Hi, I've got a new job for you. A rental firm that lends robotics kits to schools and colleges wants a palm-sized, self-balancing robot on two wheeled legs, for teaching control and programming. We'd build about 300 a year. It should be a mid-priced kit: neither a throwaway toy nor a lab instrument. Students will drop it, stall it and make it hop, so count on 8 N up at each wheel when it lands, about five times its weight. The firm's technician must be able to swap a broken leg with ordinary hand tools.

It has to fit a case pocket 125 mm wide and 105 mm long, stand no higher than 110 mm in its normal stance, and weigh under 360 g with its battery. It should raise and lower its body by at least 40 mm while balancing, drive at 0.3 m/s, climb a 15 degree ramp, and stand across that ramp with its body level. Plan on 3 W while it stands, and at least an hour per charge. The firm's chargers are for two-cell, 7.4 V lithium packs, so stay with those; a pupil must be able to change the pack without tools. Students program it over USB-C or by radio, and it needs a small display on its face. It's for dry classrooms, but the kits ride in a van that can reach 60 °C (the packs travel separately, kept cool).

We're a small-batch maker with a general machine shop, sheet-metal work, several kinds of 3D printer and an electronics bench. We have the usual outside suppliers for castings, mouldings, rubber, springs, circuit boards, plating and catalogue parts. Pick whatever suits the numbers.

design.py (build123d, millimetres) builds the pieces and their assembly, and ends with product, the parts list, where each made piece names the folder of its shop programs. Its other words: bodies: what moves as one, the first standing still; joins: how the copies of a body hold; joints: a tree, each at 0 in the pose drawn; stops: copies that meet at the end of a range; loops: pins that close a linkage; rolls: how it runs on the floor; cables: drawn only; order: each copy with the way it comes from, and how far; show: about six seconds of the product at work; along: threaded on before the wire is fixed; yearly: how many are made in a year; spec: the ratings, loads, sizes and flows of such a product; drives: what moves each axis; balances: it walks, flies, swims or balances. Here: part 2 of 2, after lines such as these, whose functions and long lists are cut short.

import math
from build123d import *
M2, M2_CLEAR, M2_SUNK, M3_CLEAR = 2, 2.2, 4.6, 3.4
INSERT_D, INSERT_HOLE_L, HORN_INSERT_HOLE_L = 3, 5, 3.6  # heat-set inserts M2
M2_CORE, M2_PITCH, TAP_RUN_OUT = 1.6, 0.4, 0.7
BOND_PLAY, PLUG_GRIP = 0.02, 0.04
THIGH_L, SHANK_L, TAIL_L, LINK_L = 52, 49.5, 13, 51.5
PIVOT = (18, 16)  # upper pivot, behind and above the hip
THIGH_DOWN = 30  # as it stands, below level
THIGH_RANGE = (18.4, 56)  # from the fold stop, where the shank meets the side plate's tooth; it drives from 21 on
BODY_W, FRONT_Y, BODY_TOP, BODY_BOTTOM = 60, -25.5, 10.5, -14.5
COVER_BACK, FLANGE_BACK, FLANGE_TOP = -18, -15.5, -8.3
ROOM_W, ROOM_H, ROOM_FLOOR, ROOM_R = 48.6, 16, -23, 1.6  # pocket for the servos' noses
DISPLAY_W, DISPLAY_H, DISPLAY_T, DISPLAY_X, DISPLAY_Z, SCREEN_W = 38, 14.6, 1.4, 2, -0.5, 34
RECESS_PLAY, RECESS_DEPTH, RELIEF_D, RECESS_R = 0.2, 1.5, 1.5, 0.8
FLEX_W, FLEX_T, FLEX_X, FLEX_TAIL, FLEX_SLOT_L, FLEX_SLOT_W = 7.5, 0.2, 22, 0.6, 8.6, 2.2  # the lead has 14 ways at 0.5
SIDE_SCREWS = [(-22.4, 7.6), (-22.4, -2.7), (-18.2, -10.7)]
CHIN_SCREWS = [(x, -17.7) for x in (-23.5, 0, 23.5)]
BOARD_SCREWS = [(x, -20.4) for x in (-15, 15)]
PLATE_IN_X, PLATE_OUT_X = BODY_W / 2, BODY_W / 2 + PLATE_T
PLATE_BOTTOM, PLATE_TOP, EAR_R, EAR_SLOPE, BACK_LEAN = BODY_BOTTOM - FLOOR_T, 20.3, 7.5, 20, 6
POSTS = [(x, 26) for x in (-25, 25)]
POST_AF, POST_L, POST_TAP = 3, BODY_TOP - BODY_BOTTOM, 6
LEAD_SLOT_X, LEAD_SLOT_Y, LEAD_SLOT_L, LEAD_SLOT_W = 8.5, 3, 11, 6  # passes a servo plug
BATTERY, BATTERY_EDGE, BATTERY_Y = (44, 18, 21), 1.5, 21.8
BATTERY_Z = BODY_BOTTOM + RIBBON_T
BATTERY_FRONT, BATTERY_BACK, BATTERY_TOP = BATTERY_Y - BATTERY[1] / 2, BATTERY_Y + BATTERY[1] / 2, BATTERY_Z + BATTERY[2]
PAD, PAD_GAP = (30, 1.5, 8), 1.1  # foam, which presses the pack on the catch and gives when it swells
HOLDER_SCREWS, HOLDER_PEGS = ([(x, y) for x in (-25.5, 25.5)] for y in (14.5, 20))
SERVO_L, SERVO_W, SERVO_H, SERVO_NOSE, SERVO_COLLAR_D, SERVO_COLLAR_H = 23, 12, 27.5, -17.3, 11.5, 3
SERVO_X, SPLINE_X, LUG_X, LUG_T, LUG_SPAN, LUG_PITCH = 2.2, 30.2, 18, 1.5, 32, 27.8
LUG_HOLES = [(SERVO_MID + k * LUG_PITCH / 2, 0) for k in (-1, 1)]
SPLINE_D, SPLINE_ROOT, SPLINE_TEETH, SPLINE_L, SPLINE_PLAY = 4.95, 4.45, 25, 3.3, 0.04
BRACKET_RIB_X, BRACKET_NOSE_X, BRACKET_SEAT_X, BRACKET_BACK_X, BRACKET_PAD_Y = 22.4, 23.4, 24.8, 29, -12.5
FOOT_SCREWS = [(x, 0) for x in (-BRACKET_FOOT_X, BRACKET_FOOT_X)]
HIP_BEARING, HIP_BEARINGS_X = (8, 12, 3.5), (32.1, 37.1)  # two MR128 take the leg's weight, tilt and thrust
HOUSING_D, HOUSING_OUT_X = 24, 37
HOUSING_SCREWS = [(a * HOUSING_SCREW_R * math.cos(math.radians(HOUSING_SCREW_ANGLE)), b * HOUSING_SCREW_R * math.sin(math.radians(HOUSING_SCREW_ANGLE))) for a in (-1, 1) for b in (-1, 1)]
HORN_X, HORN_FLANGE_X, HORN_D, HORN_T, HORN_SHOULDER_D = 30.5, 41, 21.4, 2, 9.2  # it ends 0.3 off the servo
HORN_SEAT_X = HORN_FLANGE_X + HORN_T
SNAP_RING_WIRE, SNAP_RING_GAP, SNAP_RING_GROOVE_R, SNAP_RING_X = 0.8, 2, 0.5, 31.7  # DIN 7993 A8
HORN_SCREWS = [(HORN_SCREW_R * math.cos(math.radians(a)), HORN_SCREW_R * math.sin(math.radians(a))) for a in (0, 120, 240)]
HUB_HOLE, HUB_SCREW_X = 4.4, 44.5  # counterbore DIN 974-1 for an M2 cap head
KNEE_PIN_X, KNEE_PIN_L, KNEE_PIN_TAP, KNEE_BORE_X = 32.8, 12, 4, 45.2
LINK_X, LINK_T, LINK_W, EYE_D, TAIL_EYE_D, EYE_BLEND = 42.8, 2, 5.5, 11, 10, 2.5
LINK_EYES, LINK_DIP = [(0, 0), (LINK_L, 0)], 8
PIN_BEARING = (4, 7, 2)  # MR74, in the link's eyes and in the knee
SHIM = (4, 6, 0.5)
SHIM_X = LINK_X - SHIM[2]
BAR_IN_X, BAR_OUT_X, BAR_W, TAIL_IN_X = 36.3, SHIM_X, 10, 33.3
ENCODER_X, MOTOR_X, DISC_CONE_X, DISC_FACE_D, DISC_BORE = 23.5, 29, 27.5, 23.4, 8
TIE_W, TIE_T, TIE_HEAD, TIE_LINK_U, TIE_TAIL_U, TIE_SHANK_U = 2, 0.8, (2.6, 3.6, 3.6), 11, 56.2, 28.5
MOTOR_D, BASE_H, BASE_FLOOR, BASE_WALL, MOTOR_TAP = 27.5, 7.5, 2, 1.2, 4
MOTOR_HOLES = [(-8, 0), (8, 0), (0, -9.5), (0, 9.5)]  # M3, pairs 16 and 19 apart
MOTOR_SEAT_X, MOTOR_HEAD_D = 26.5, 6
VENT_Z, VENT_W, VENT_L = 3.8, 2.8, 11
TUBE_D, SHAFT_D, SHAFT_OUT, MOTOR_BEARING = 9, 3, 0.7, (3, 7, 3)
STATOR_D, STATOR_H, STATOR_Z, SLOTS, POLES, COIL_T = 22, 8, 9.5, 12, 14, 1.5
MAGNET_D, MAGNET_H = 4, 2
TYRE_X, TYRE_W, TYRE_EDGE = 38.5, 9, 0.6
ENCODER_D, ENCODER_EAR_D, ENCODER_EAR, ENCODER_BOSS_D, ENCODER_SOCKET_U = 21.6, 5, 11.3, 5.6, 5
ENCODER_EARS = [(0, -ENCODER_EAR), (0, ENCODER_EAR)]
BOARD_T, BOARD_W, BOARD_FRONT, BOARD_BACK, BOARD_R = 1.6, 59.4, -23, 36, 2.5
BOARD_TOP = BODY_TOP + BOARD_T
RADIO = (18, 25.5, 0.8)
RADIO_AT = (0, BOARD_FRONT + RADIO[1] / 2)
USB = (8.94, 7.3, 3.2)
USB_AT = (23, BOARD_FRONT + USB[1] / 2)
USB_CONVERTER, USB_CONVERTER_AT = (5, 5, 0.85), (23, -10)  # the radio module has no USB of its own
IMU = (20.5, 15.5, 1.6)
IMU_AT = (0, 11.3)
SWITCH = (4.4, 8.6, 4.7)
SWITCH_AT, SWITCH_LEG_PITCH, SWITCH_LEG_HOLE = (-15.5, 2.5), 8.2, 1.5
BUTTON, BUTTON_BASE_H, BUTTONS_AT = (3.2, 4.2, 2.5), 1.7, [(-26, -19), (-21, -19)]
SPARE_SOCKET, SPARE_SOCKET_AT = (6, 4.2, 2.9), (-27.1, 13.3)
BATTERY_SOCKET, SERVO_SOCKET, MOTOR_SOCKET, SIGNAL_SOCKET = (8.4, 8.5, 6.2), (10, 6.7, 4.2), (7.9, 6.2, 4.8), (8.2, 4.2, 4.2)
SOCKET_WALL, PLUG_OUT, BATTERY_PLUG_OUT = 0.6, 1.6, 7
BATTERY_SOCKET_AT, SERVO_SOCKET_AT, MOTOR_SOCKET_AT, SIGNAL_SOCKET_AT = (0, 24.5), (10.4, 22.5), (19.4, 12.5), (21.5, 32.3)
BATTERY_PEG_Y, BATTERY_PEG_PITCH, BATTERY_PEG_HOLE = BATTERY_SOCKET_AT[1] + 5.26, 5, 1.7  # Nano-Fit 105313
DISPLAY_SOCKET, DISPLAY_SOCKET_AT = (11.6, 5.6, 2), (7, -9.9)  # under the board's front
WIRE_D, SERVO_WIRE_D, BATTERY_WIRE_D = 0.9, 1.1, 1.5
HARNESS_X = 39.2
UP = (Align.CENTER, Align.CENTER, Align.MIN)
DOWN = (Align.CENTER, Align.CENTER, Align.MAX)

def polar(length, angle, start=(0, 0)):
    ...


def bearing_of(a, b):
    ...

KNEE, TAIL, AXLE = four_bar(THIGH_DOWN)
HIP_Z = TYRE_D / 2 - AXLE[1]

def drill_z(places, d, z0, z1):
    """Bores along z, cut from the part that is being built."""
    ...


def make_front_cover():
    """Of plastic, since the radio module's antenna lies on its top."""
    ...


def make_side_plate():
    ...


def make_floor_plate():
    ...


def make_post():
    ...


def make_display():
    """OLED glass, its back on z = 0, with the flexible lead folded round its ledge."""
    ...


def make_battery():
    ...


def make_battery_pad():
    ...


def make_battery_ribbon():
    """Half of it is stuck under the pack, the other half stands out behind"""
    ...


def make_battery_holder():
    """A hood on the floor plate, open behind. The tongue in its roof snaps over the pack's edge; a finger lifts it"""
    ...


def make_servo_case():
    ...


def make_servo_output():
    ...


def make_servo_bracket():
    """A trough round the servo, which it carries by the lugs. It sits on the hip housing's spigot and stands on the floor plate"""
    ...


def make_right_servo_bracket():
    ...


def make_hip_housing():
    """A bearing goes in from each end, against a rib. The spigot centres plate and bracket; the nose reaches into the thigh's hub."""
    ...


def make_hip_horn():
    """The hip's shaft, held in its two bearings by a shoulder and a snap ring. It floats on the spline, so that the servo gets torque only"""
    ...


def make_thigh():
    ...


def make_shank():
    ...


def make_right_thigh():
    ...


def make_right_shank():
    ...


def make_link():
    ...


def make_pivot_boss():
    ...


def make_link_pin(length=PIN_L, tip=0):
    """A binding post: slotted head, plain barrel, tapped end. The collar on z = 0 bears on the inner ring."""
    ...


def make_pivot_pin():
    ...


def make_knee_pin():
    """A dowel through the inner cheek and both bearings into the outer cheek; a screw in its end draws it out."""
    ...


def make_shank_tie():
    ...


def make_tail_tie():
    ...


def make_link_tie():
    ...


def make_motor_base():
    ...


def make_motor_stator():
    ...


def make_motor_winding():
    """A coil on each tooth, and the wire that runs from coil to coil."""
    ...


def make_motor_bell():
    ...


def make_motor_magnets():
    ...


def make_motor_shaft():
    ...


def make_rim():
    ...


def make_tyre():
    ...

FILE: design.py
# ---------------------------------------------------------------- boards and what plugs into them


def make_encoder_board():
    with BuildPart() as board:
        with BuildSketch() as outline:
            Circle(ENCODER_D / 2)
            SlotCenterToCenter(2 * ENCODER_EAR, ENCODER_EAR_D, rotation=90)
            fillet([v for v in outline.vertices() if abs(v.Y) > 1 and abs(math.hypot(v.X, v.Y) - ENCODER_D / 2) < 0.01], 1)
        extrude(amount=BOARD_T)
        drill_z(ENCODER_EARS, M2_CLEAR, 0, BOARD_T)
    return board.part


def make_main_board():
    with BuildPart() as board:
        with BuildSketch():
            with Locations((0, (BOARD_FRONT + BOARD_BACK) / 2)):
                RectangleRounded(BOARD_W, BOARD_BACK - BOARD_FRONT, BOARD_R)
        extrude(amount=BOARD_T)
        drill_z(BOARD_SCREWS + POSTS, M2_CLEAR, 0, BOARD_T)
        drill_z([(SWITCH_AT[0], SWITCH_AT[1] + k * SWITCH_LEG_PITCH / 2) for k in (-1, 1)], SWITCH_LEG_HOLE, 0, BOARD_T)
        drill_z([(k * BATTERY_PEG_PITCH / 2, BATTERY_PEG_Y) for k in (-1, 1)], BATTERY_PEG_HOLE, 0, BOARD_T)
    return board.part


def make_radio_module():
    with BuildPart() as module:
        Box(*RADIO, align=UP)
    return module.part


def make_radio_shield():
    with BuildPart() as shield:
        with Locations((0, 3, RADIO[2])):
            Box(15.8, 17.6, 2.3, align=UP)
        fillet(shield.edges().group_by(Axis.Z)[-1], 0.4)
    return shield.part


def make_usb_socket():
    """USB-C receptacle, its mouth (8.4 x 2.6) toward -y."""
    with BuildPart() as usb:
        with BuildSketch(Plane.XZ.offset(USB[1] / 2)):
            with Locations((0, USB[2] / 2)):
                RectangleRounded(USB[0], USB[2], 1.3)
        extrude(amount=-USB[1])
        with BuildSketch(Plane.XZ.offset(USB[1] / 2)):
            with Locations((0, USB[2] / 2)):
                RectangleRounded(8.4, 2.6, 1.1)
                Rectangle(6.7, 0.7, mode=Mode.SUBTRACT)
        extrude(amount=-6.2, mode=Mode.SUBTRACT)
    return usb.part


def make_usb_converter():
    with BuildPart() as converter:
        Box(*USB_CONVERTER, align=UP)
    return converter.part


def make_imu_module():
    with BuildPart() as imu:
        with BuildSketch():
            RectangleRounded(IMU[0], IMU[1], 1)
            with Locations((-7.8, -5.3), (7.8, -5.3)):
                Circle(1.5, mode=Mode.SUBTRACT)
        extrude(amount=IMU[2])
        with Locations((0, 0, IMU[2])):
            Box(4, 4, 0.9, align=UP)  # sensor
            with Locations((0, -5.3)):
                Box(3.2, 1.6, 1.5, align=UP)
            with Locations((0, IMU[1] / 2 - 1.3)), GridLocations(2.54, 0, 8, 1):
                Cone(0.9, 0.3, 1, align=UP)  # soldered header pins
    return imu.part


def make_power_switch():
    with BuildPart() as switch:
        Box(*SWITCH, align=UP)
        with Locations((0, 1, SWITCH[2])):
            Box(2, 2, 2, align=UP)
    return switch.part


def make_button():
    with BuildPart() as button:
        Box(*BUTTON[:2], BUTTON_BASE_H, align=UP)
        with BuildSketch():
            SlotOverall(BUTTON[1] - 1.2, BUTTON[0] - 1, rotation=90)
        extrude(amount=BUTTON[2])
    return button.part


def make_display_socket():
    """For a flexible lead of 14 ways at 0.5: its back on y = 0, its mouth toward -y"""
    with BuildPart() as socket:
        Box(*DISPLAY_SOCKET, align=(Align.CENTER, Align.MAX, Align.MIN))
        with Locations((0, -DISPLAY_SOCKET[1], DISPLAY_SOCKET[2] / 2)):
            Box(FLEX_W + 0.1, 5, 2 * FLEX_T, mode=Mode.SUBTRACT)
    return socket.part


def plug_section(size, grip):
    """A plug's cross-section, with the rib that keys it."""
    wide, high = size[0] - 2 * SOCKET_WALL + grip, size[2] - 2 * SOCKET_WALL
    with Locations((0, size[2] / 2)):
        Rectangle(wide, high + grip)
    with Locations((0, size[2] - SOCKET_WALL)):
        Rectangle(2, 2 * SOCKET_WALL)


def make_socket(size):
    """A shrouded header on z = 0: its back on y = 0, its mouth toward +y."""
    with BuildPart() as socket:
        Box(*size, align=(Align.CENTER, Align.MIN, Align.MIN))
        with BuildSketch(Plane.XZ.offset(-size[1])):
            plug_section(size, 0)
        extrude(amount=size[1] - 1.5, mode=Mode.SUBTRACT)
    return socket.part


def plug_reach(size):
    """From a socket's back to the end of its plug."""
    return size[1] + (BATTERY_PLUG_OUT if size == BATTERY_SOCKET else PLUG_OUT)


def make_plug(size):
    with BuildPart() as plug:
        with BuildSketch(Plane.XZ.offset(-plug_reach(size))):
            plug_section(size, PLUG_GRIP)
        extrude(amount=plug_reach(size) - 1.5)
    return plug.part


# ---------------------------------------------------------------- standard parts


def make_screw(d, length, head_d, head_h, form, collar=0):
    """form: cap, button or sunk with a hexagon socket, or pan with a cross recess."""
    r, top = d / 2, 0 if form == "sunk" else head_h
    with BuildPart() as screw:
        with BuildSketch(Plane.XZ):
            with BuildLine():
                Polyline((0, top), (0, -length), (r - 0.25, -length), (r, 0.25 - length), (r, -head_h if form == "sunk" else 0), (head_d / 2, 0))
                if form == "sunk":
                    Line((head_d / 2, 0), (0, 0))
                elif form == "cap":
                    Polyline((head_d / 2, 0), (head_d / 2, top - 0.2), (head_d / 2 - 0.2, top), (0, top))
                else:
                    Line((head_d / 2, 0), (head_d / 2, 0.3 * top))
                    RadiusArc((head_d / 2, 0.3 * top), (0.27 * head_d, top), -0.35 * head_d)
                    Line((0.27 * head_d, top), (0, top))
            make_face()
        revolve(axis=Axis.Z)
        if collar:
            Cylinder(collar / 2, 0.3 * top, align=UP)
        with BuildSketch(Plane.XY.offset(top)):
            if form == "pan":
                Rectangle(d, 0.5)
                Rectangle(0.5, d)
            else:
                RegularPolygon(d * (0.375 if form == "cap" else 0.325), 6, major_radius=False)
        extrude(amount=-0.55 * head_h, mode=Mode.SUBTRACT)
    return screw.part


def make_ring(bore, outside, width):
    with BuildPart() as ring:
        Cylinder(outside / 2, width, align=UP)
        drill_z([(0, 0)], bore, 0, width)
    return ring.part


def make_snap_ring():
    gap = math.degrees(2 * math.asin(SNAP_RING_GAP / HIP_BEARING[0]))
    with BuildPart() as ring:
        Torus(HIP_BEARING[0] / 2, SNAP_RING_WIRE / 2, major_angle=360 - gap, rotation=(0, 0, gap / 2))
    return ring.part


def make_insert(length):
    with BuildPart() as insert:
        Cylinder(INSERT_D / 2, length, align=DOWN)
        drill_z([(0, 0)], M2, -length, 0)
    return insert.part


def make_inner_ring(size):
    bore, outside, width = size
    with BuildPart() as ring:
        Cylinder((bore + (outside - bore) / 4) / 2, width, align=UP)
        drill_z([(0, 0)], bore, 0, width)
        chamfer(ring.edges().filter_by(GeomType.CIRCLE).group_by(SortBy.RADIUS)[0], 0.1)
    return ring.part


def make_outer_ring(size):
    """With its balls and shields, which stand back from the faces."""
    bore, outside, width = size
    with BuildPart() as ring:
        Cylinder(outside / 2, width, align=UP)
        drill_z([(0, 0)], bore + (outside - bore) / 4 + 0.1, 0, width)
        for z in (0, width - 0.2):
            drill_z([(0, 0)], outside - (outside - bore) / 4, z, z + 0.2)
    return ring.part


def make_rod(d, length, edge):
    with BuildPart() as rod:
        Cylinder(d / 2, length, align=UP)
        chamfer(rod.edges().filter_by(GeomType.CIRCLE), edge)
    return rod.part


# ---------------------------------------------------------------- places

SIDES = {"left": 1, "right": -1}
BODY = Location((0, 0, HIP_Z))
FLIP = Rot(180, 0, 0)
SHANK_RISE, LINK_FALL = bearing_of(AXLE, KNEE), bearing_of(PIVOT, TAIL)
FRAMES = {"hip": ((0, 0), 0), "pivot": (PIVOT, 0), "thigh": ((0, 0), -THIGH_DOWN), "shank": (AXLE, SHANK_RISE), "link": (PIVOT, LINK_FALL), "wheel": (AXLE, 0)}


def spot(side, frame, u, w, x):
    """A point of a leg's frame, in the product."""
    origin, angle = FRAMES[frame]
    y, z = polar(w, angle + 90, polar(u, angle, origin))
    return Vector(side * x, y, z + HIP_Z)


def heading(side, frame, u, w, x):
    return (spot(side, frame, u, w, x) - spot(side, frame, 0, 0, 0)).normalized()


def on_leg(frame, x=0, places=((0, 0),), turn=Location(), sides=(1, -1)):
    """Places on the left leg, then the right, with z outward."""
    return [Location(Plane(spot(s, frame, u, w, x), x_dir=heading(s, frame, 1, 0, 0), z_dir=(s, 0, 0))) * turn for s in sides for u, w in places]


def round_leg(frame, u):
    """Places for a tie at u on both legs."""
    return [Location(Plane(spot(s, frame, u, 0, 0), x_dir=heading(s, frame, 0, 1, 0), z_dir=heading(s, frame, s, 0, 0))) for s in SIDES.values()]


def on_board(at, both=False):
    return [BODY * Pos(s * at[0], at[1], BOARD_TOP) for s in ((1, -1) if both else (1,))]


def upright(size):
    """Turns a socket's mouth upward."""
    return Pos(0, size[2] / 2, 0) * Rot(90, 0, 0)


ENCODER_SOCKET = on_leg("shank", ENCODER_X - BOARD_T, [(ENCODER_SOCKET_U, 0)], FLIP * Rot(0, 0, -90))
SIGNAL_SOCKETS = [place * upright(SIGNAL_SOCKET) for place in on_board(SIGNAL_SOCKET_AT, True)] + ENCODER_SOCKET
KNEE_RACES = [place for s in SIDES.values() for x in (BAR_IN_X, BAR_OUT_X - PIN_BEARING[2]) for place in on_leg("shank", x, [(SHANK_L, 0)], sides=(s,))]
HIP_RACES = [place for s in SIDES.values() for x in HIP_BEARINGS_X for place in on_leg("hip", x, sides=(s,))]
LINKS = on_leg("link", LINK_X, sides=(1,)) + on_leg("link", LINK_X + LINK_T, turn=FLIP, sides=(-1,))  # the right one is turned over, so that both have the nick on top

if __name__ == "__main__":
    side_plate, post, servo_case, servo_output = make_side_plate(), make_post(), make_servo_case(), make_servo_output()
    housing, horn, boss, link, pin, shim = make_hip_housing(), make_hip_horn(), make_pivot_boss(), make_link(), make_link_pin(), make_ring(*SHIM)
    pivot_pin, snap_ring = make_pivot_pin(), make_snap_ring()
    base, stator, winding, bell, magnets, shaft = make_motor_base(), make_motor_stator(), make_motor_winding(), make_motor_bell(), make_motor_magnets(), make_motor_shaft()
    motor_bearing = make_ring(SHAFT_D + 0.04, *MOTOR_BEARING[1:])
    rim, tyre, encoder, magnet, knee_pin = make_rim(), make_tyre(), make_encoder_board(), make_rod(MAGNET_D, MAGNET_H, 0.2), make_knee_pin()
    inner = {size: make_inner_ring(size) for size in (HIP_BEARING, PIN_BEARING)}
    outer = {size: make_outer_ring(size) for size in inner}
    socket = {size: make_socket(size) for size in (BATTERY_SOCKET, SERVO_SOCKET, MOTOR_SOCKET, SIGNAL_SOCKET)}
    plug = {size: make_plug(size) for size in socket}
    shank_tie, tail_tie, link_tie = make_shank_tie(), make_tail_tie(), make_link_tie()
    cap_4, cap_6 = (make_screw(M2, length, 3.8, 2, "cap") for length in (4, 6))
    button_4, button_5, button_6 = (make_screw(M2, length, 3.5, 1.3, "button") for length in (4, 5, 6))
    sunk_5, sunk_6 = (make_screw(M2, length, 4.5, 1.25, "sunk") for length in (5, 6))
    collar_5, motor_screw = make_screw(M2, 5, 3.5, 1.3, "button", collar=4.7), make_screw(3, 6, 5.7, 1.65, "button")
    tapping_short, tapping_long = (make_screw(M2, length, 3.6, 1.4, "pan") for length in (6, 12))
    insert_3, insert_4, key = make_insert(3), make_insert(4), make_button()
    assembly = Compound(children=[
        BODY * make_front_cover(),  # Front cover-1
        *[BODY * Location(Plane.YZ.offset(x)) * side_plate for x in (PLATE_IN_X, -PLATE_OUT_X)],  # Side plate
        BODY * Pos(0, 0, PLATE_BOTTOM) * make_floor_plate(),  # Floor plate-1
        *[BODY * Pos(x, y, BODY_BOTTOM) * post for x, y in POSTS],  # Post
        BODY * Pos(DISPLAY_X, FRONT_Y + RECESS_DEPTH, DISPLAY_Z) * Rot(90, 0, 0) * make_display(),  # Display-1
        BODY * make_battery_holder(),  # Battery holder-1
        BODY * Pos(0, BATTERY_FRONT - PAD_GAP, BATTERY_Z + BATTERY[2] / 2) * make_battery_pad(),  # Battery pad-1
        BODY * Pos(0, BATTERY_Y, BATTERY_Z) * make_battery(),  # Battery-1
        BODY * Pos(0, BATTERY_BACK - BATTERY_EDGE, BODY_BOTTOM) * make_battery_ribbon(),  # Battery ribbon-1
        BODY * Pos(0, 0, BODY_TOP) * make_main_board(),  # Main board-1
        on_board(RADIO_AT)[0] * make_radio_module(),  # Radio module-1
        on_board(RADIO_AT)[0] * make_radio_shield(),  # Radio shield-1
        on_board(USB_AT)[0] * make_usb_socket(),  # USB socket-1
        on_board(USB_CONVERTER_AT)[0] * make_usb_converter(),  # USB converter-1
        on_board(IMU_AT)[0] * make_imu_module(),  # Inertial module-1
        on_board(SWITCH_AT)[0] * make_power_switch(),  # Power switch-1
        *[on_board(at)[0] * key for at in BUTTONS_AT],  # Button
        on_board(SPARE_SOCKET_AT)[0] * Rot(0, 0, 90) * upright(SPARE_SOCKET) * make_socket(SPARE_SOCKET),  # Spare socket-1
        BODY * Pos(*DISPLAY_SOCKET_AT, BODY_TOP) * Rot(0, 180, 0) * make_display_socket(),  # Display socket-1
        on_board(BATTERY_SOCKET_AT)[0] * socket[BATTERY_SOCKET],  # Battery socket-1
        on_board(BATTERY_SOCKET_AT)[0] * plug[BATTERY_SOCKET],  # Battery plug-1
        *[place * socket[SERVO_SOCKET] for place in on_board(SERVO_SOCKET_AT, True)],  # Servo socket
        *[place * plug[SERVO_SOCKET] for place in on_board(SERVO_SOCKET_AT, True)],  # Servo plug
        *[place * socket[MOTOR_SOCKET] for place in on_board(MOTOR_SOCKET_AT, True)],  # Motor socket
        *[place * plug[MOTOR_SOCKET] for place in on_board(MOTOR_SOCKET_AT, True)],  # Motor plug
        *[place * socket[SIGNAL_SOCKET] for place in SIGNAL_SOCKETS[:2]],  # Signal socket
        *[place * socket[SIGNAL_SOCKET] for place in SIGNAL_SOCKETS[2:]],  # Encoder socket
        *[place * plug[SIGNAL_SOCKET] for place in SIGNAL_SOCKETS],  # Signal plug
        *[place * servo_case for place in on_leg("hip")],  # Servo case
        *[place * servo_output for place in on_leg("thigh")],  # Servo output
        on_leg("hip")[0] * make_servo_bracket(),  # Left servo bracket-1
        on_leg("hip")[1] * make_right_servo_bracket(),  # Right servo bracket-1
        *[place * housing for place in on_leg("hip")],  # Hip housing
        *[place * outer[HIP_BEARING] for place in HIP_RACES],  # Hip bearing outer
        *[place * inner[HIP_BEARING] for place in HIP_RACES],  # Hip bearing inner
        *[place * horn for place in on_leg("thigh", HORN_X)],  # Hip horn
        *[place * snap_ring for place in on_leg("thigh", SNAP_RING_X)],  # Hip snap ring
        on_leg("thigh")[0] * make_thigh(),  # Left thigh-1
        on_leg("thigh")[1] * make_right_thigh(),  # Right thigh-1
        on_leg("shank")[0] * make_shank(),  # Left shank-1
        on_leg("shank")[1] * make_right_shank(),  # Right shank-1
        *[place * knee_pin for place in on_leg("thigh", KNEE_PIN_X, [(THIGH_L, 0)])],  # Knee pin
        *[place * outer[PIN_BEARING] for place in KNEE_RACES],  # Knee bearing outer
        *[place * inner[PIN_BEARING] for place in KNEE_RACES],  # Knee bearing inner
        *[place * boss for place in on_leg("pivot")],  # Pivot boss
        *[place * link for place in LINKS],  # Link
        *[place * outer[PIN_BEARING] for place in on_leg("link", LINK_X, LINK_EYES)],  # Link bearing outer
        *[place * inner[PIN_BEARING] for place in on_leg("link", LINK_X, LINK_EYES)],  # Link bearing inner
        *[place * pivot_pin for place in on_leg("link", LINK_X + LINK_T, LINK_EYES[:1], Rot(0, 0, 90))],  # Pivot pin
        *[place * pin for place in on_leg("link", LINK_X + LINK_T, LINK_EYES[1:], Rot(0, 0, 90))],  # Link pin
        *[place * shim for place in on_leg("link", SHIM_X, LINK_EYES)],  # Link shim
        *[place * base for place in on_leg("shank", MOTOR_X)],  # Motor base
        *[place * stator for place in on_leg("shank", MOTOR_X)],  # Motor stator
        *[place * winding for place in on_leg("shank", MOTOR_X)],  # Motor winding
        *[place * Pos(0, 0, z) * motor_bearing for place in on_leg("shank", MOTOR_X) for z in (0.05, STATOR_Z + STATOR_H - 2)],  # Motor bearing
        *[place * bell for place in on_leg("wheel", MOTOR_X)],  # Motor bell
        *[place * magnets for place in on_leg("wheel", MOTOR_X)],  # Motor magnets
        *[place * shaft for place in on_leg("wheel", MOTOR_X)],  # Motor shaft

        *[place * magnet for place in on_leg("wheel", MOTOR_X - SHAFT_OUT - MAGNET_H)],  # Encoder magnet
        *[place * rim for place in on_leg("wheel")],  # Rim
        *[place * tyre for place in on_leg("wheel", TYRE_X)],  # Tyre
        *[place * encoder for place in on_leg("shank", ENCODER_X, turn=FLIP)],  # Encoder board
        *[place * link_tie for place in round_leg("link", TIE_LINK_U)],  # Link tie
        *[place * tail_tie for place in round_leg("shank", TIE_TAIL_U)],  # Tail tie
        *[place * shank_tie for place in round_leg("shank", TIE_SHANK_U)],  # Shank tie
        *[place * button_6 for place in on_leg("hip", PLATE_OUT_X, SIDE_SCREWS)],  # Side screw
        *[BODY * Pos(x, y, PLATE_BOTTOM) * FLIP * cap_6 for x, y in CHIN_SCREWS],  # Chin screw
        *[BODY * Pos(x, y, PLATE_BOTTOM) * FLIP * cap_4 for x, y in POSTS],  # Floor screw
        *[BODY * Pos(x, y, PLATE_BOTTOM) * FLIP * tapping_short for x, y in HOLDER_SCREWS],  # Holder screw
        *[BODY * Pos(x, y, BODY_BOTTOM) * FLIP * insert_4 for x, y in FOOT_SCREWS[::-1]],  # Foot insert
        *[BODY * Pos(x, y, PLATE_BOTTOM) * FLIP * button_5 for x, y in FOOT_SCREWS[::-1]],  # Foot screw
        *[BODY * Pos(x, y, BOARD_TOP) * button_6 for x, y in BOARD_SCREWS],  # Brow screw
        *[BODY * Pos(x, y, BOARD_TOP) * button_4 for x, y in POSTS],  # Board screw
        *[place * tapping_long for place in on_leg("hip", BRACKET_SEAT_X, HOUSING_SCREWS, FLIP)],  # Housing screw
        *[place * tapping_short for place in on_leg("hip", LUG_X - LUG_T, LUG_HOLES, FLIP)],  # Servo screw
        *[place * insert_3 for place in on_leg("thigh", HORN_SEAT_X, HORN_SCREWS, FLIP)],  # Horn insert
        *[place * sunk_5 for place in on_leg("thigh", HORN_FLANGE_X, HORN_SCREWS, FLIP)],  # Horn screw
        *[place * cap_6 for place in on_leg("thigh", HUB_SCREW_X)],  # Hub screw
        *[place * collar_5 for place in on_leg("pivot", PLATE_IN_X, turn=FLIP)],  # Pivot screw
        *[place * sunk_6 for place in on_leg("link", TAIL_IN_X, LINK_EYES[1:], FLIP)],  # Tail screw
        *[place * motor_screw for place in on_leg("shank", MOTOR_SEAT_X, MOTOR_HOLES[:2], FLIP)],  # Motor screw
        *[place * insert_3 for place in on_leg("shank", ENCODER_X, ENCODER_EARS, FLIP)],  # Encoder insert
        *[place * cap_4 for place in on_leg("shank", ENCODER_X - BOARD_T, ENCODER_EARS, FLIP)],  # Encoder screw
    ])


# ---------------------------------------------------------------- product


def copies(side, *kinds):
    """One leg's copies of each kind; (name, n) where a leg has n of them."""
    names = []
    for kind in kinds:
        name, count = kind if isinstance(kind, tuple) else (kind, 1)
        names += [f"{name}-{k + 1 + (count if side == 'right' else 0)}" for k in range(count)]
    return names


def one(side, kind):
    return f"{side.capitalize()} {kind.lower()}-1" if kind in ("Thigh", "Shank", "Servo bracket") else copies(side, kind)[0]


def thread(male, d, pitch, at, z0, z1):
    return {"male": male, "d": d, "pitch": pitch, "from": [*at, z0], "to": [*at, z1]}


def made(folder, material, finish, **more):
    return {"folder": folder, "material": material, "finish": finish, **more}


def bought(name, material, finish, grams, **more):
    return {"bought": name, "material": material, "finish": finish, "grams": grams, **more}


def button_screw(length, head="button head"):
    return bought(f"{head} socket screw M2 x {length}", "steel", "blackened steel", 0.07 + 0.02 * length, threads=[thread(True, M2, M2_PITCH, (0, 0), 0, -length)])


def plastics_screw(length, kind="WN 1411 pan head"):
    return bought(f"thread-forming {kind} screw for plastics, 2.0 x {length}", "steel", "blackened steel", 0.07 + 0.015 * length, threads=[thread(True, M2, -0.9, (0, 0), 0, -length)])


def ball_bearing(kind, name, grams):
    return {f"{kind} bearing {ring}": bought(f"ball bearing {name}", "bearing steel", "steel", round(grams * share, 2)) for ring, share in (("outer", 0.7), ("inner", 0.3))}


NYLON, CARBON, WHITE, SILVER = "#303032 plastic", "#28282a plastic", "#ece8dc plastic", "aluminium"
SERVO = "serial bus servo STS3032, 6 V, 0.44 N m, 1.2 A stall, 12-bit magnetic encoder"
MOTOR = "brushless outrunner gimbal motor 2208, 12N14P, 128 KV, 14.4 ohm, 8 V 0.55 A, 0.04 N m"
RADIO_NAME = "radio module ESP32-WROOM-32E, 3.3 V"

PIECES = {
    "Front cover": made("front_cover", "ABS", "#2a2a2c plastic"),
    "Side plate": made("side_plate", "phenolic laminate", CARBON),
    "Floor plate": made("floor_plate", "phenolic laminate", CARBON),
    "Link": made("link", "phenolic laminate", CARBON),
    "Left thigh": made("left_thigh", "PA12", NYLON),
    "Right thigh": made("right_thigh", "PA12", NYLON),
    "Left shank": made("left_shank", "PA12", NYLON),
    "Right shank": made("right_shank", "PA12", NYLON),
    "Left servo bracket": made("left_servo_bracket", "PA12", NYLON),
    "Right servo bracket": made("right_servo_bracket", "PA12", NYLON),
    "Hip housing": made("hip_housing", "PA12", NYLON),
    "Pivot boss": made("pivot_boss", "PA12", NYLON),
    "Battery holder": made("battery_holder", "PA12", NYLON),
    "Rim": made("rim", "PA12", NYLON),
    "Tyre": made("tyre", "rubber NR", "black rubber"),
    "Hip horn": made("hip_horn", "aluminium 7075-T6", SILVER),
    "Link pin": made("link_pin", "stainless steel 303", "stainless steel"),
    "Pivot pin": made("pivot_pin", "stainless steel 303", "stainless steel"),
    "Main board": made("main_board", "FR4", "#1c1e1e plastic"),
    "Encoder board": made("encoder_board", "FR4", "#1c1e1e plastic"),
    "Post": bought("hexagon standoff M2 x 25, female-female, 3 across flats, brass", "brass", "brass", 1.3, threads=[thread(False, M2, M2_PITCH, (0, 0), 0, POST_TAP), thread(False, M2, M2_PITCH, (0, 0), POST_L, POST_L - POST_TAP)]),
    "Display": bought("OLED display glass 38 x 14.6, SSD1306, 3.3 V, I2C, with 14-way flexible lead and mounting tape", "glass", "#14141e plastic", 1.8),
    "Battery": bought("lithium polymer pack 2S, 7.4 V, 700 mAh, 5 A, with cell tap, and a protection board that reads its thermistor and has a 5 A fuse in the plus lead and a 1 A fuse in the tap", "lithium polymer", "#d8402c plastic", 38),
    "Battery pad": bought("self-adhesive foam strip 8 x 1.5", "foam", "black foam", 0.1),
    "Battery ribbon": bought("self-adhesive battery pull tab 14 x 28", "PET", "black plastic", 0.1, flexible=True),
    "Radio module": bought(RADIO_NAME, "FR4", "#1c1e1e plastic", 1.2),
    "Radio shield": bought(RADIO_NAME, "nickel silver", "steel", 1.3),
    "USB socket": bought("USB-C receptacle, 16 pins", "stainless steel", "stainless steel", 0.6),
    "USB converter": bought("USB-to-serial converter CP2102N, QFN28, 3.3 V", "FR4", "#1c1e1e plastic", 0.1),
    "Inertial module": bought("six-axis inertial module GY-521, MPU-6050, 3.3 V", "FR4", "#2a3f9a plastic", 1.5),
    "Power switch": bought("slide switch OS102011MS2Q, 12 V 0.1 A", "PA6", WHITE, 0.5),
    "Button": bought("tactile switch PTS810, 16 V 0.05 A", "PA6", WHITE, 0.1),
    "Spare socket": bought("JST SH header, 4 pins, top entry, 1 A", "PA6", WHITE, 0.1),
    "Display socket": bought("FPC socket FH12, 14 ways, 0.5 pitch", "PA6", WHITE, 0.1),
    "Battery socket": bought("Molex Nano-Fit header 105313, 3 ways, side entry, 6.5 A", "PA6", WHITE, 0.3),
    "Battery plug": bought("Molex Nano-Fit plug 105307, 3 ways, 6.5 A", "PA6", WHITE, 0.2),
    "Servo socket": bought("JST EH header, 3 pins, side entry, 3 A", "PA6", WHITE, 0.3),
    "Servo plug": bought("JST EH plug, 3 pins, 3 A", "PA6", WHITE, 0.2),
    "Motor socket": bought("JST PH header, 3 pins, side entry, 2 A", "PA6", "black plastic", 0.2),
    "Motor plug": bought("JST PH plug, 3 pins, 2 A", "PA6", "black plastic", 0.1),
    "Signal socket": bought("JST GH header, 4 pins, top entry, 1 A", "PA6", WHITE, 0.2),
    "Encoder socket": bought("JST GH header, 4 pins, side entry, 1 A", "PA6", WHITE, 0.2),
    "Signal plug": bought("JST GH plug, 4 pins, 1 A", "PA6", WHITE, 0.1),
    "Servo case": bought(SERVO, "aluminium", "black anodised", 19.5),
    "Servo output": bought(SERVO, "steel", "steel", 1.5, threads=[thread(False, M2, M2_PITCH, (0, 0), SPLINE_X + SPLINE_L, SPLINE_X - 1)]),
    "Motor base": bought(MOTOR, "aluminium", SILVER, 6, threads=[thread(False, 3, 0.5, at, 0, MOTOR_TAP) for at in MOTOR_HOLES]),
    "Motor stator": bought(MOTOR, "electrical steel", "#3c4044 paint", 9),
    "Motor winding": bought(MOTOR, "copper", "copper", 7.2),
    "Motor bearing": bought(MOTOR, "bearing steel", "steel", 0.45),
    "Motor bell": bought(MOTOR, "aluminium and steel", SILVER, 10),
    "Motor magnets": bought(MOTOR, "neodymium", "nickel", 4.8),
    "Motor shaft": bought(MOTOR, "steel", "steel", 1.6),
    "Encoder magnet": bought("diametric disc magnet 4 x 2", "neodymium", "nickel", 0.2),
    **ball_bearing("Hip", "MR128-ZZ, 8 x 12 x 3.5", 1),
    "Hip snap ring": bought("round wire snap ring DIN 7993 A8, on a shaft 8, wire 0.8", "spring steel", "steel", 0.09, flexible=True),
    "Knee pin": bought("pull-out dowel pin 4 h7 x 12, tapped M2, hardened", "stainless steel", "stainless steel", 1.1, threads=[thread(False, M2, M2_PITCH, (0, 0), 0, KNEE_PIN_TAP)]),
    **ball_bearing("Knee", "MR74, 4 x 7 x 2", 0.25),
    **ball_bearing("Link", "MR74, 4 x 7 x 2", 0.25),
    **{f"{place} tie": bought("cable tie 2 x 80, nylon", "PA6", "black plastic", 0.1, flexible=True) for place in ("Link", "Tail", "Shank")},
    "Link shim": bought("shim ring 4 x 6 x 0.5", "stainless steel", "stainless steel", 0.06),
    "Side screw": plastics_screw(6, "button head socket"),
    "Brow screw": plastics_screw(6, "button head socket"),
    "Chin screw": plastics_screw(6, "socket cap"),
    "Foot screw": button_screw(5),
    "Board screw": button_screw(4),
    "Pivot screw": button_screw(5, "flanged button head"),
    "Floor screw": {"bought": "ISO4762 M2x4", "finish": "blackened steel"},
    "Encoder screw": {"bought": "ISO4762 M2x4", "finish": "blackened steel"},
    "Hub screw": {"bought": "ISO4762 M2x6", "finish": "stainless steel"},
    "Horn screw": {"bought": "ISO10642 M2x5", "finish": "stainless steel"},
    "Tail screw": {"bought": "ISO10642 M2x6", "finish": "stainless steel"},
    "Motor screw": {"bought": "ISO7380 M3x6", "finish": "blackened steel"},
    "Housing screw": plastics_screw(12),
    "Servo screw": plastics_screw(6),
    "Holder screw": plastics_screw(6),
    "Horn insert": {"bought": "INSERT M2x3"},
    "Foot insert": {"bought": "INSERT M2x4"},
    "Encoder insert": {"bought": "INSERT M2x3"},
}

LATERAL = [1, 0, 0]
BODIES, JOINTS, LOOPS, STOPS, DRIVES, JOINS = {"body": ["Front cover-1"]}, [], [], [], [], []
for side, s in SIDES.items():
    thigh, shank = one(side, "Thigh"), one(side, "Shank")
    lower = [copies(side, (kind, 2))[1] for kind in ("Link shim", "Link bearing inner")]
    encoder_plug = f"Signal plug-{3 if s > 0 else 4}"
    BODIES[f"{side} thigh"] = [thigh, *copies(side, "Servo output", "Hip horn", ("Hip bearing inner", 2), "Hip snap ring", "Hub screw", "Knee pin", ("Knee bearing inner", 2), ("Horn insert", 3), ("Horn screw", 3))]
    BODIES[f"{side} shank"] = [shank, *lower, encoder_plug, *copies(side, ("Knee bearing outer", 2), "Motor base", "Motor stator", "Motor winding", ("Motor bearing", 2), ("Motor screw", 2), "Encoder board", "Encoder socket", ("Encoder insert", 2), ("Encoder screw", 2), "Link pin", "Tail screw", "Tail tie", "Shank tie")]
    BODIES[f"{side} link"] = copies(side, "Link", ("Link bearing outer", 2), "Link tie")
    BODIES[f"{side} wheel"] = copies(side, "Motor bell", "Motor magnets", "Motor shaft", "Encoder magnet", "Rim", "Tyre")
    JOINTS += [
        {"name": f"{side} hip", "type": "hinge", "on": "body", "moves": f"{side} thigh", "at": spot(s, "hip", 0, 0, HOUSING_OUT_X), "axis": [-1, 0, 0], "range": [a - THIGH_DOWN for a in THIGH_RANGE]},
        {"name": f"{side} knee", "type": "hinge", "on": f"{side} thigh", "moves": f"{side} shank", "at": spot(s, "thigh", THIGH_L, 0, (BAR_IN_X + BAR_OUT_X) / 2), "axis": LATERAL},
        {"name": f"{side} pivot", "type": "hinge", "on": "body", "moves": f"{side} link", "at": spot(s, "pivot", 0, 0, LINK_X + LINK_T / 2), "axis": LATERAL},
        {"name": f"{side} wheel", "type": "hinge", "on": f"{side} shank", "moves": f"{side} wheel", "at": spot(s, "wheel", 0, 0, TYRE_X + TYRE_W / 2), "axis": LATERAL},
    ]
    LOOPS.append({"between": [f"{side} link", f"{side} shank"], "at": spot(s, "link", LINK_L, 0, LINK_X + LINK_T / 2), "axis": LATERAL})
    STOPS.append({"joint": f"{side} hip", "at": THIGH_RANGE[0] - THIGH_DOWN, "between": [shank, one(side, "Side plate")]})
    DRIVES += [
        {"joint": f"{side} hip", "by": copies(side, "Servo case", "Servo output"), "rated": 0.15, "peak": 0.44, "speed": 660},
        {"joint": f"{side} wheel", "by": copies(side, "Motor stator", "Motor magnets"), "rated": 0.015, "peak": 0.04, "speed": 920},
    ]
    JOINS += [
        *[[ring, one(side, "Hip housing"), "press"] for ring in copies(side, ("Hip bearing outer", 2))],
        [one(side, "Hip snap ring"), one(side, "Hip horn"), "snap"],
        [one(side, "Knee pin"), thigh, "press"],
        [one(side, "Pivot pin"), one(side, "Pivot boss"), "press"],
        [one(side, "Link pin"), shank, "press"],
        [lower[0], shank, "glue"],
        *[[ring, shank, "press"] for ring in copies(side, ("Knee bearing outer", 2))],
        *[[ring, one(side, "Link"), "glue"] for ring in copies(side, ("Link bearing outer", 2))],
        # The knurled inserts are melted in, not pressed cold
        *[[insert, thigh, "press"] for insert in copies(side, ("Horn insert", 3))],
        *[[insert, shank, "press"] for insert in copies(side, ("Encoder insert", 2))],
        [one(side, "Foot insert"), one(side, "Servo bracket"), "press"],
        [one(side, "Encoder magnet"), one(side, "Motor shaft"), "glue"],
        [one(side, "Rim"), one(side, "Motor bell"), "glue"],
        [one(side, "Tyre"), one(side, "Rim"), "glue"],
        [one(side, "Encoder socket"), one(side, "Encoder board"), "solder"],
        [one(side, "Link tie"), one(side, "Link"), "tie"],
        *[[one(side, kind), shank, "tie"] for kind in ("Tail tie", "Shank tie")],
        *[[one(side, f"{kind} socket"), "Main board-1", "solder"] for kind in ("Servo", "Motor", "Signal")],
        # All plugs, the pack's too, hold by their latches and contacts and come out by hand
        [encoder_plug, one(side, "Encoder socket"), "press"],
        *[[one(side, f"{kind} plug"), one(side, f"{kind} socket"), "press"] for kind in ("Servo", "Motor", "Signal")],
    ]
ON_BOARD = ["Radio module-1", "USB socket-1", "USB converter-1", "Inertial module-1", "Power switch-1", "Button-1", "Button-2", "Spare socket-1", "Battery socket-1", "Display socket-1"]
JOINS += [[part, "Main board-1", "solder"] for part in ON_BOARD]
JOINS += [["Battery plug-1", "Battery socket-1", "press"]]
JOINS += [["Battery-1", "Battery holder-1", "snap"]]
# Display, pad and ribbon come with their own adhesive
JOINS += [["Display-1", "Front cover-1", "glue"], ["Battery pad-1", "Battery holder-1", "glue"], ["Battery ribbon-1", "Battery-1", "glue"]]


def ribbon(d, finishes, way):
    """Wires side by side; way lists body, place, direction, and the step from one wire to the next."""
    return [{"d": d, "finish": finish, "through": [[body, at + step * (k - (len(finishes) - 1) / 2), along] for body, at, along, step in way]} for k, finish in enumerate(finishes)]


def via(side, frame, at, along, across, pitch=1):
    """A point of a cable's way: (u, w, station) on a link or shank, (y, z, station) on the body."""
    s, body = SIDES[side], "body" if frame == "hip" else f"{side} {frame}"
    return body, spot(s, frame, *at), heading(s, frame, *along), heading(s, frame, *across) * pitch


def down_the_leg(side, layer):
    """From the link's tie in a loop to the shank's tail, then through the fork and along the shank."""
    w, inward, down = BAR_W / 2 + 0.55 + 1.1 * layer, (0, 0, -1), (-1, 0, 0)
    return [
        via(side, "link", (TIE_LINK_U, EYE_D / 2 - 0.6 - 1.1 * layer, LINK_X - 2.2), (1, 0, 0), inward),
        via(side, "link", (25, 9.5 - 1.1 * layer, HARNESS_X + 0.6), (1, 0.55, 0), inward),
        via(side, "link", (38, 14.5 - 1.1 * layer, HARNESS_X), (1, 0, 0), inward),
        via(side, "shank", (SHANK_L + TAIL_L, w + 0.3, HARNESS_X), down, inward),
        via(side, "shank", (TIE_TAIL_U, w, HARNESS_X), down, inward),
        via(side, "shank", (TIE_SHANK_U, w, HARNESS_X), down, inward),
    ]


def plug_end(at, size):
    """Where the wires leave a plug that faces backward: (y, z, station)."""
    return (at[1] + plug_reach(size), BOARD_TOP + size[2] / 2, at[0])


# Supply: the 2S pack, 7.4 V (8.4 full), reaches the main board by two 20 AWG leads on the outer ways of its plug; the USB socket carries data only, past a TVS array and through the USB-to-serial converter to the radio module.
# The middle way is the tap between the cells. To charge, the pack is unplugged, drawn out by its ribbon between the servos' slack leads, and plugged into a 2S balance charger (8.4 V, 0.7 A).
# The pack's own protection board reads its thermistor, and stops a charge outside 0 to 45 C.
# It also carries two chip fuses, 5 A in the plus lead and 1 A in the tap, since the leads loop outside ahead of the main board's fuse.
# It gives 3.5 A with all four drives stalled: 2.3 into the servos' step-down, 1.1 into the wheels, 0.1 for the rest.
# VM, 7.4 V, 4 A: from the pack through a 4 A fuse and the MOSFET that the power switch opens; switching off cuts every drive.
# 6 V, 3 A: step-down from VM, for the two hip servos (1.2 A each at stall), by their three-wire leads (6 V, ground, half-duplex bus).
# 3.3 V, 0.6 A: step-down from VM, for the radio module, the USB-to-serial converter, the inertial module, the display and both encoder boards.
# The display makes its 7.5 V panel rail with a charge pump, whose capacitors lie on the main board; its 14-way lead carries these, reset and I2C.
# Each wheel motor (0.55 A at stall) has a three-phase driver on VM and three phase wires down its leg.
# Each wheel encoder has an I2C bus of its own and four wires down its leg. There is no brake and no fan.
BLACK = "black rubber"
CABLES = []
for side, s in SIDES.items():
    outward = (0, 0, 1)
    CABLES += ribbon(WIRE_D, [BLACK] * 3, [  # phases
        via(side, "hip", plug_end(MOTOR_SOCKET_AT, MOTOR_SOCKET), (1, 0, 0), outward, 2),
        via(side, "hip", (26, 17.5, 22), (0.5, 1, 0.7), (0, -0.55, 1), 1.1),
        via(side, "hip", (26.4, 20.6, 30), (-0.2, 0.15, 1), (0.6, -1, 0)),
        via(side, "hip", (24.6, 20.4, 38), (0.1, -0.6, 0.8), (0.2, -0.7, -0.7)),
        *down_the_leg(side, 1),
        via(side, "shank", (19.5, 5.7, MOTOR_X + VENT_Z), (-1, -0.35, -0.1), (0, 0, -1), 0.92),
        via(side, "shank", (MOTOR_D / 2 - 0.9, 2.5, MOTOR_X + VENT_Z), (-1, -0.3, 0), (0, 0, -1), 0.92),
    ])
    CABLES += ribbon(WIRE_D, [BLACK] * 4, [  # encoder: 3.3 V, ground, SDA and SCL, each on the same way of both plugs
        via(side, "hip", (SIGNAL_SOCKET_AT[1], BOARD_TOP + plug_reach(SIGNAL_SOCKET), SIGNAL_SOCKET_AT[0]), (0, 1, 0), outward, 1.25),
        via(side, "hip", (30, 23, 28), (-0.5, 0.2, 1), (-0.7, -0.1, 0.5), 1.15),
        via(side, "hip", (26.4, 20.6, 37.5), (0, -0.6, 0.8), (0.2, -0.7, -0.7)),
        *down_the_leg(side, 0),
        via(side, "shank", (23, 5.8, 33.5), (0, 0, -1), (1, 0, 0), 0.93),
        via(side, "shank", (20.5, 3, 24.5), (-0.55, -0.4, -0.8), (0.7, -0.7, -0.1), 1.2),
        via(side, "shank", (ENCODER_SOCKET_U + plug_reach(SIGNAL_SOCKET), 0, ENCODER_X - BOARD_T - SIGNAL_SOCKET[2] / 2), (-1, 0, 0), (0, -1, 0), 1.25),
    ])
    sag, leftward = -26 if s > 0 else -23.5, (0, 0, s)
    twist = [outward] * 2 if s > 0 else [(0.1, 0.9, 0.5), (-0.4, 0.8, -0.5)]  # both sockets have ground toward -x, so the right lead takes half a twist under the floor
    CABLES += ribbon(SERVO_WIRE_D, [BLACK, BLACK, "white plastic"], [  # servo: ground, 6 V, bus
        via(side, "hip", (LEAD_SLOT_Y - 1, -SERVO_W / 2, LEAD_SLOT_X), (0, -1, 0), outward, 1.2),
        via(side, "hip", (LEAD_SLOT_Y, BODY_BOTTOM, LEAD_SLOT_X), (0.3, -1, 0), outward, 1.2),
        via(side, "hip", (16, sag, 11.5), (1, -0.1, 0), twist[0], 1.2),
        via(side, "hip", (37, -20, SERVO_SOCKET_AT[0]), (1, 0.5, 0), twist[1], 1.2),
        via(side, "hip", (46, 0, SERVO_SOCKET_AT[0]), (0, 1, 0), leftward, 1.2),
        via(side, "hip", (BOARD_BACK + 1, BOARD_TOP + SERVO_SOCKET[2] / 2, SERVO_SOCKET_AT[0]), (-1, 0.1, 0), leftward, 1.8),
        via(side, "hip", plug_end(SERVO_SOCKET_AT, SERVO_SOCKET), (-1, 0, 0), leftward, 2.5),
    ])
CABLES += ribbon(BATTERY_WIRE_D, [BLACK, BLACK, "red plastic"], [  # minus, cell tap, plus
    via("left", "hip", (BATTERY_BACK, -4, 18), (1, -0.3, 0), (0, 0, 1), 1.7),
    via("left", "hip", (37, -11.5, 17), (0.25, -1, -0.1), (0, 0, 1), 1.7),
    via("left", "hip", (43.5, -20.5, 15), (1, 0, -0.4), (0, 0, 1), 1.7),
    via("left", "hip", (52, -9, 8), (0.1, 1, -0.6), (0, 0, 1), 1.9),
    via("left", "hip", (50, 7, 1.5), (-0.3, 1, -0.25), (0, 0, 1), 2.1),
    via("left", "hip", plug_end(BATTERY_SOCKET_AT, BATTERY_SOCKET), (-1, 0, 0), (0, 0, 1), 2.5),
])
flex_y, flex_x = ROOM_FLOOR + FLEX_T, DISPLAY_SOCKET_AT[0]
CABLES += ribbon(FLEX_T, ["#7a4a14 plastic"], [
    via("left", "hip", (FRONT_Y + RECESS_DEPTH + FLEX_TAIL, DISPLAY_Z, FLEX_X), (1, 0, 0), (0, 1, 0)),
    via("left", "hip", (flex_y, DISPLAY_Z, FLEX_X - 0.8), (0, 0, -1), (0, 1, 0)),
    via("left", "hip", (flex_y, DISPLAY_Z, flex_x + 2), (0, 0, -1), (0, 1, 0)),
    via("left", "hip", (flex_y, DISPLAY_Z + 2, flex_x), (0, 1, 0), (0, 0, 1)),
    via("left", "hip", (flex_y, ROOM_H / 2 - 2, flex_x), (0, 1, 0), (0, 0, 1)),
    via("left", "hip", (flex_y + 1.5, ROOM_H / 2 - 0.5, flex_x), (1, 0, 0), (0, 0, 1)),
    via("left", "hip", (COVER_BACK, ROOM_H / 2 - 0.3, flex_x), (1, 0.2, 0), (0, 0, 1)),
    via("left", "hip", (DISPLAY_SOCKET_AT[1] - DISPLAY_SOCKET[1], BODY_TOP - DISPLAY_SOCKET[2] / 2, flex_x), (1, 0, 0), (0, 1, 0)),
])


ABOVE, BELOW, BEHIND = [0, 0, 1], [0, 0, -1], [0, 1, 0]


def put(names, way=None, travel=30):
    return {"put": names if isinstance(names, list) else [names], **({"from": way, "travel": travel} if way else {})}


def build_side(side, s):
    """A side plate with its servo and its whole leg is built on the bench."""
    out, inside = [s, 0, 0], [-s, 0, 0]
    own = lambda *kinds: copies(side, *kinds)
    group = lambda name, *steps: {"group": f"{side} {name}", "steps": list(steps)}
    hips, races, eyes = (list(zip(own((f"{kind} bearing outer", 2)), own((f"{kind} bearing inner", 2)))) for kind in ("Hip", "Knee", "Link"))
    upper_shim, lower_shim = own(("Link shim", 2))
    return [
        group("bracket", put(one(side, "Servo bracket")), put(own("Foot insert"), BELOW)),
        group("housing", put(own("Hip housing")), put(list(hips[0]), inside), put(list(hips[1]), out)),
        group("motor", put(own("Motor base", "Motor stator", "Motor winding", ("Motor bearing", 2), "Motor bell", "Motor magnets", "Motor shaft")), put(own("Encoder magnet"), inside)),
        group("encoder", put(own("Encoder board")), put(own("Encoder socket"), inside)),
        group("wheel", put(own("Rim")), put(own("Tyre"), out)),
        group(
            "thigh",
            put(one(side, "Thigh")), put(own(("Horn insert", 3)), inside), put(own("Hip horn"), inside), put(own(("Horn screw", 3)), inside), put(own("Hub screw"), out),
            put(f"@{side} housing", inside), put(own("Hip snap ring"), inside),
        ),
        # The boss is pressed on last, and keeps pin and shim on the link
        group("link", put(own("Link")), *[put(list(rings), LATERAL) for rings in eyes], put(own("Pivot pin"), out), put(upper_shim, inside), put(own("Pivot boss"), inside)),
        group(
            "leg",
            put(one(side, "Shank")), put(own(("Encoder insert", 2)), inside), put(list(races[0]), inside), put(list(races[1]), out), put(lower_shim, out),
            put(f"@{side} motor", out, 40), put(own(("Motor screw", 2)), inside), put(f"@{side} encoder", inside), put(own(("Encoder screw", 2)), inside), put(f"@{side} wheel", out),
            put(f"@{side} thigh", list(heading(s, "thigh", -1, 0, 0)), 50), put(own("Knee pin"), inside),
        ),
        group(
            "side",
            # The leg lies on its outside; plate and bracket drop onto the housing's spigot and peg
            put(f"@{side} leg"), put(own("Side plate"), inside), put(f"@{side} bracket", inside), put(own(("Housing screw", 4)), inside),
            put(f"@{side} link", out), put(own("Pivot screw"), inside), put(own("Link pin"), out), put(own("Tail screw"), inside),
            # The horn lines the servo up. Any tooth of the spline will do: the servo's zero is stored with the leg on its fold stop
            put(own("Servo case", "Servo output"), inside, 40), put(own(("Servo screw", 2)), inside),
        ),
    ]


# Every metric screw gets a medium locking compound. The board's through-hole leads are clipped to 1 mm.
ORDER = [
    *[step for side, s in SIDES.items() for step in build_side(side, s)],
    {"group": "holder", "steps": [put("Battery holder-1"), put("Battery pad-1", BEHIND)]},
    {"group": "floor", "steps": [
        put("Floor plate-1"), put("@holder", ABOVE), put(["Holder screw-1", "Holder screw-2"], BELOW), put(["Post-1", "Post-2"], ABOVE), put(["Floor screw-1", "Floor screw-2"], BELOW),
    ]},
    {"group": "pack", "steps": [put("Battery-1"), put("Battery ribbon-1", BELOW)]},
    {"group": "board", "steps": [
        put("Main board-1"), put("Display socket-1", BELOW), put(["Radio module-1", "Radio shield-1"], ABOVE),
        put([*ON_BOARD[1:-1], *[f"{kind} socket-{k}" for kind in ("Servo", "Motor", "Signal") for k in (1, 2)]], ABOVE),
    ]},
    # Cover, display and board are joined first, open all round: the board slides onto the display's lead, and the socket is latched from below.
    # They stay together, and for service come off forward as one.
    put("Front cover-1"),
    put("Display-1", [0, -1, 0]),
    {"put": ["@board"], "path": [[0, 3, 0], [0, 0, 30]]},
    put(["Brow screw-1", "Brow screw-2"], ABOVE),
    *[step for side, s in SIDES.items() for step in (put(f"@{side} side", BEHIND, 120), put(copies(side, ("Side screw", 3)), [s, 0, 0]))],
    {"put": ["@floor"], "path": [[0, 0, -0.5], [0, 90, 0]]},
    put(["Chin screw-1", "Chin screw-2", "Chin screw-3", "Foot screw-1", "Foot screw-2"], BELOW),
    put(["Board screw-1", "Board screw-2"], ABOVE),
    {"put": ["Motor plug-1", "Motor plug-2"], "path": [[0, 6, 0], [0, 0, 30]]},
    put("@pack", BEHIND, 50),
    put(["Servo plug-1", "Servo plug-2"], BEHIND),
    put(["Signal plug-1", "Signal plug-2"], ABOVE),
    *[{"put": [f"Signal plug-{k}"], "path": [list(4 * heading(s, "shank", 1, 0, 0)), [-8 * s, 0, 0], [0, -60, 0]]} for k, s in ((3, 1), (4, -1))],
    {"put": [f"{place} tie-{k}" for place in ("Link", "Tail", "Shank") for k in (1, 2)], "in_place": "tied"},
    put("Battery plug-1", BEHIND),
]

product = {
    "name": "Wheel-legged balancing robot EN-01",
    "yearly": 300,
    "pieces": PIECES,
    "bodies": BODIES,
    "joins": JOINS,
    "joints": JOINTS,
    "loops": LOOPS,
    "stops": STOPS,
    "drives": DRIVES,
    "balances": True,
    "rolls": {"along": [0, -1, 0], "wheels": [[f"{side} wheel", one(side, "Tyre")] for side in SIDES]},
    "cables": CABLES,
    "order": ORDER,
    "show": [
        {"light": True, "seconds": 0.5},
        {"move": {"roll": 120}, "seconds": 1.3},
        {"move": {"left hip": 24, "right hip": 24}, "seconds": 1},
        {"move": {"roll": 40}, "seconds": 1},
        {"move": {"left hip": -8, "right hip": -8}, "seconds": 1},
        {"move": {"left hip": 0, "right hip": 0, "roll": 0}, "seconds": 1.2},
    ],
    "spec": {
        "size": [120, 90, 95], "grams": 322, "volts": 7.4, "watts": 3, "run_hours": 1,
        "loads": [
            *[{"joint": drive["joint"], "newton_metres": drive["peak"]} for drive in DRIVES],
            *[{"on": one(side, "Tyre"), "newtons": 8, "way": ABOVE} for side in SIDES],  # landing from a hop, estimated at five times its weight: the hips give way, and the fold stops take it
        ],
    },
}
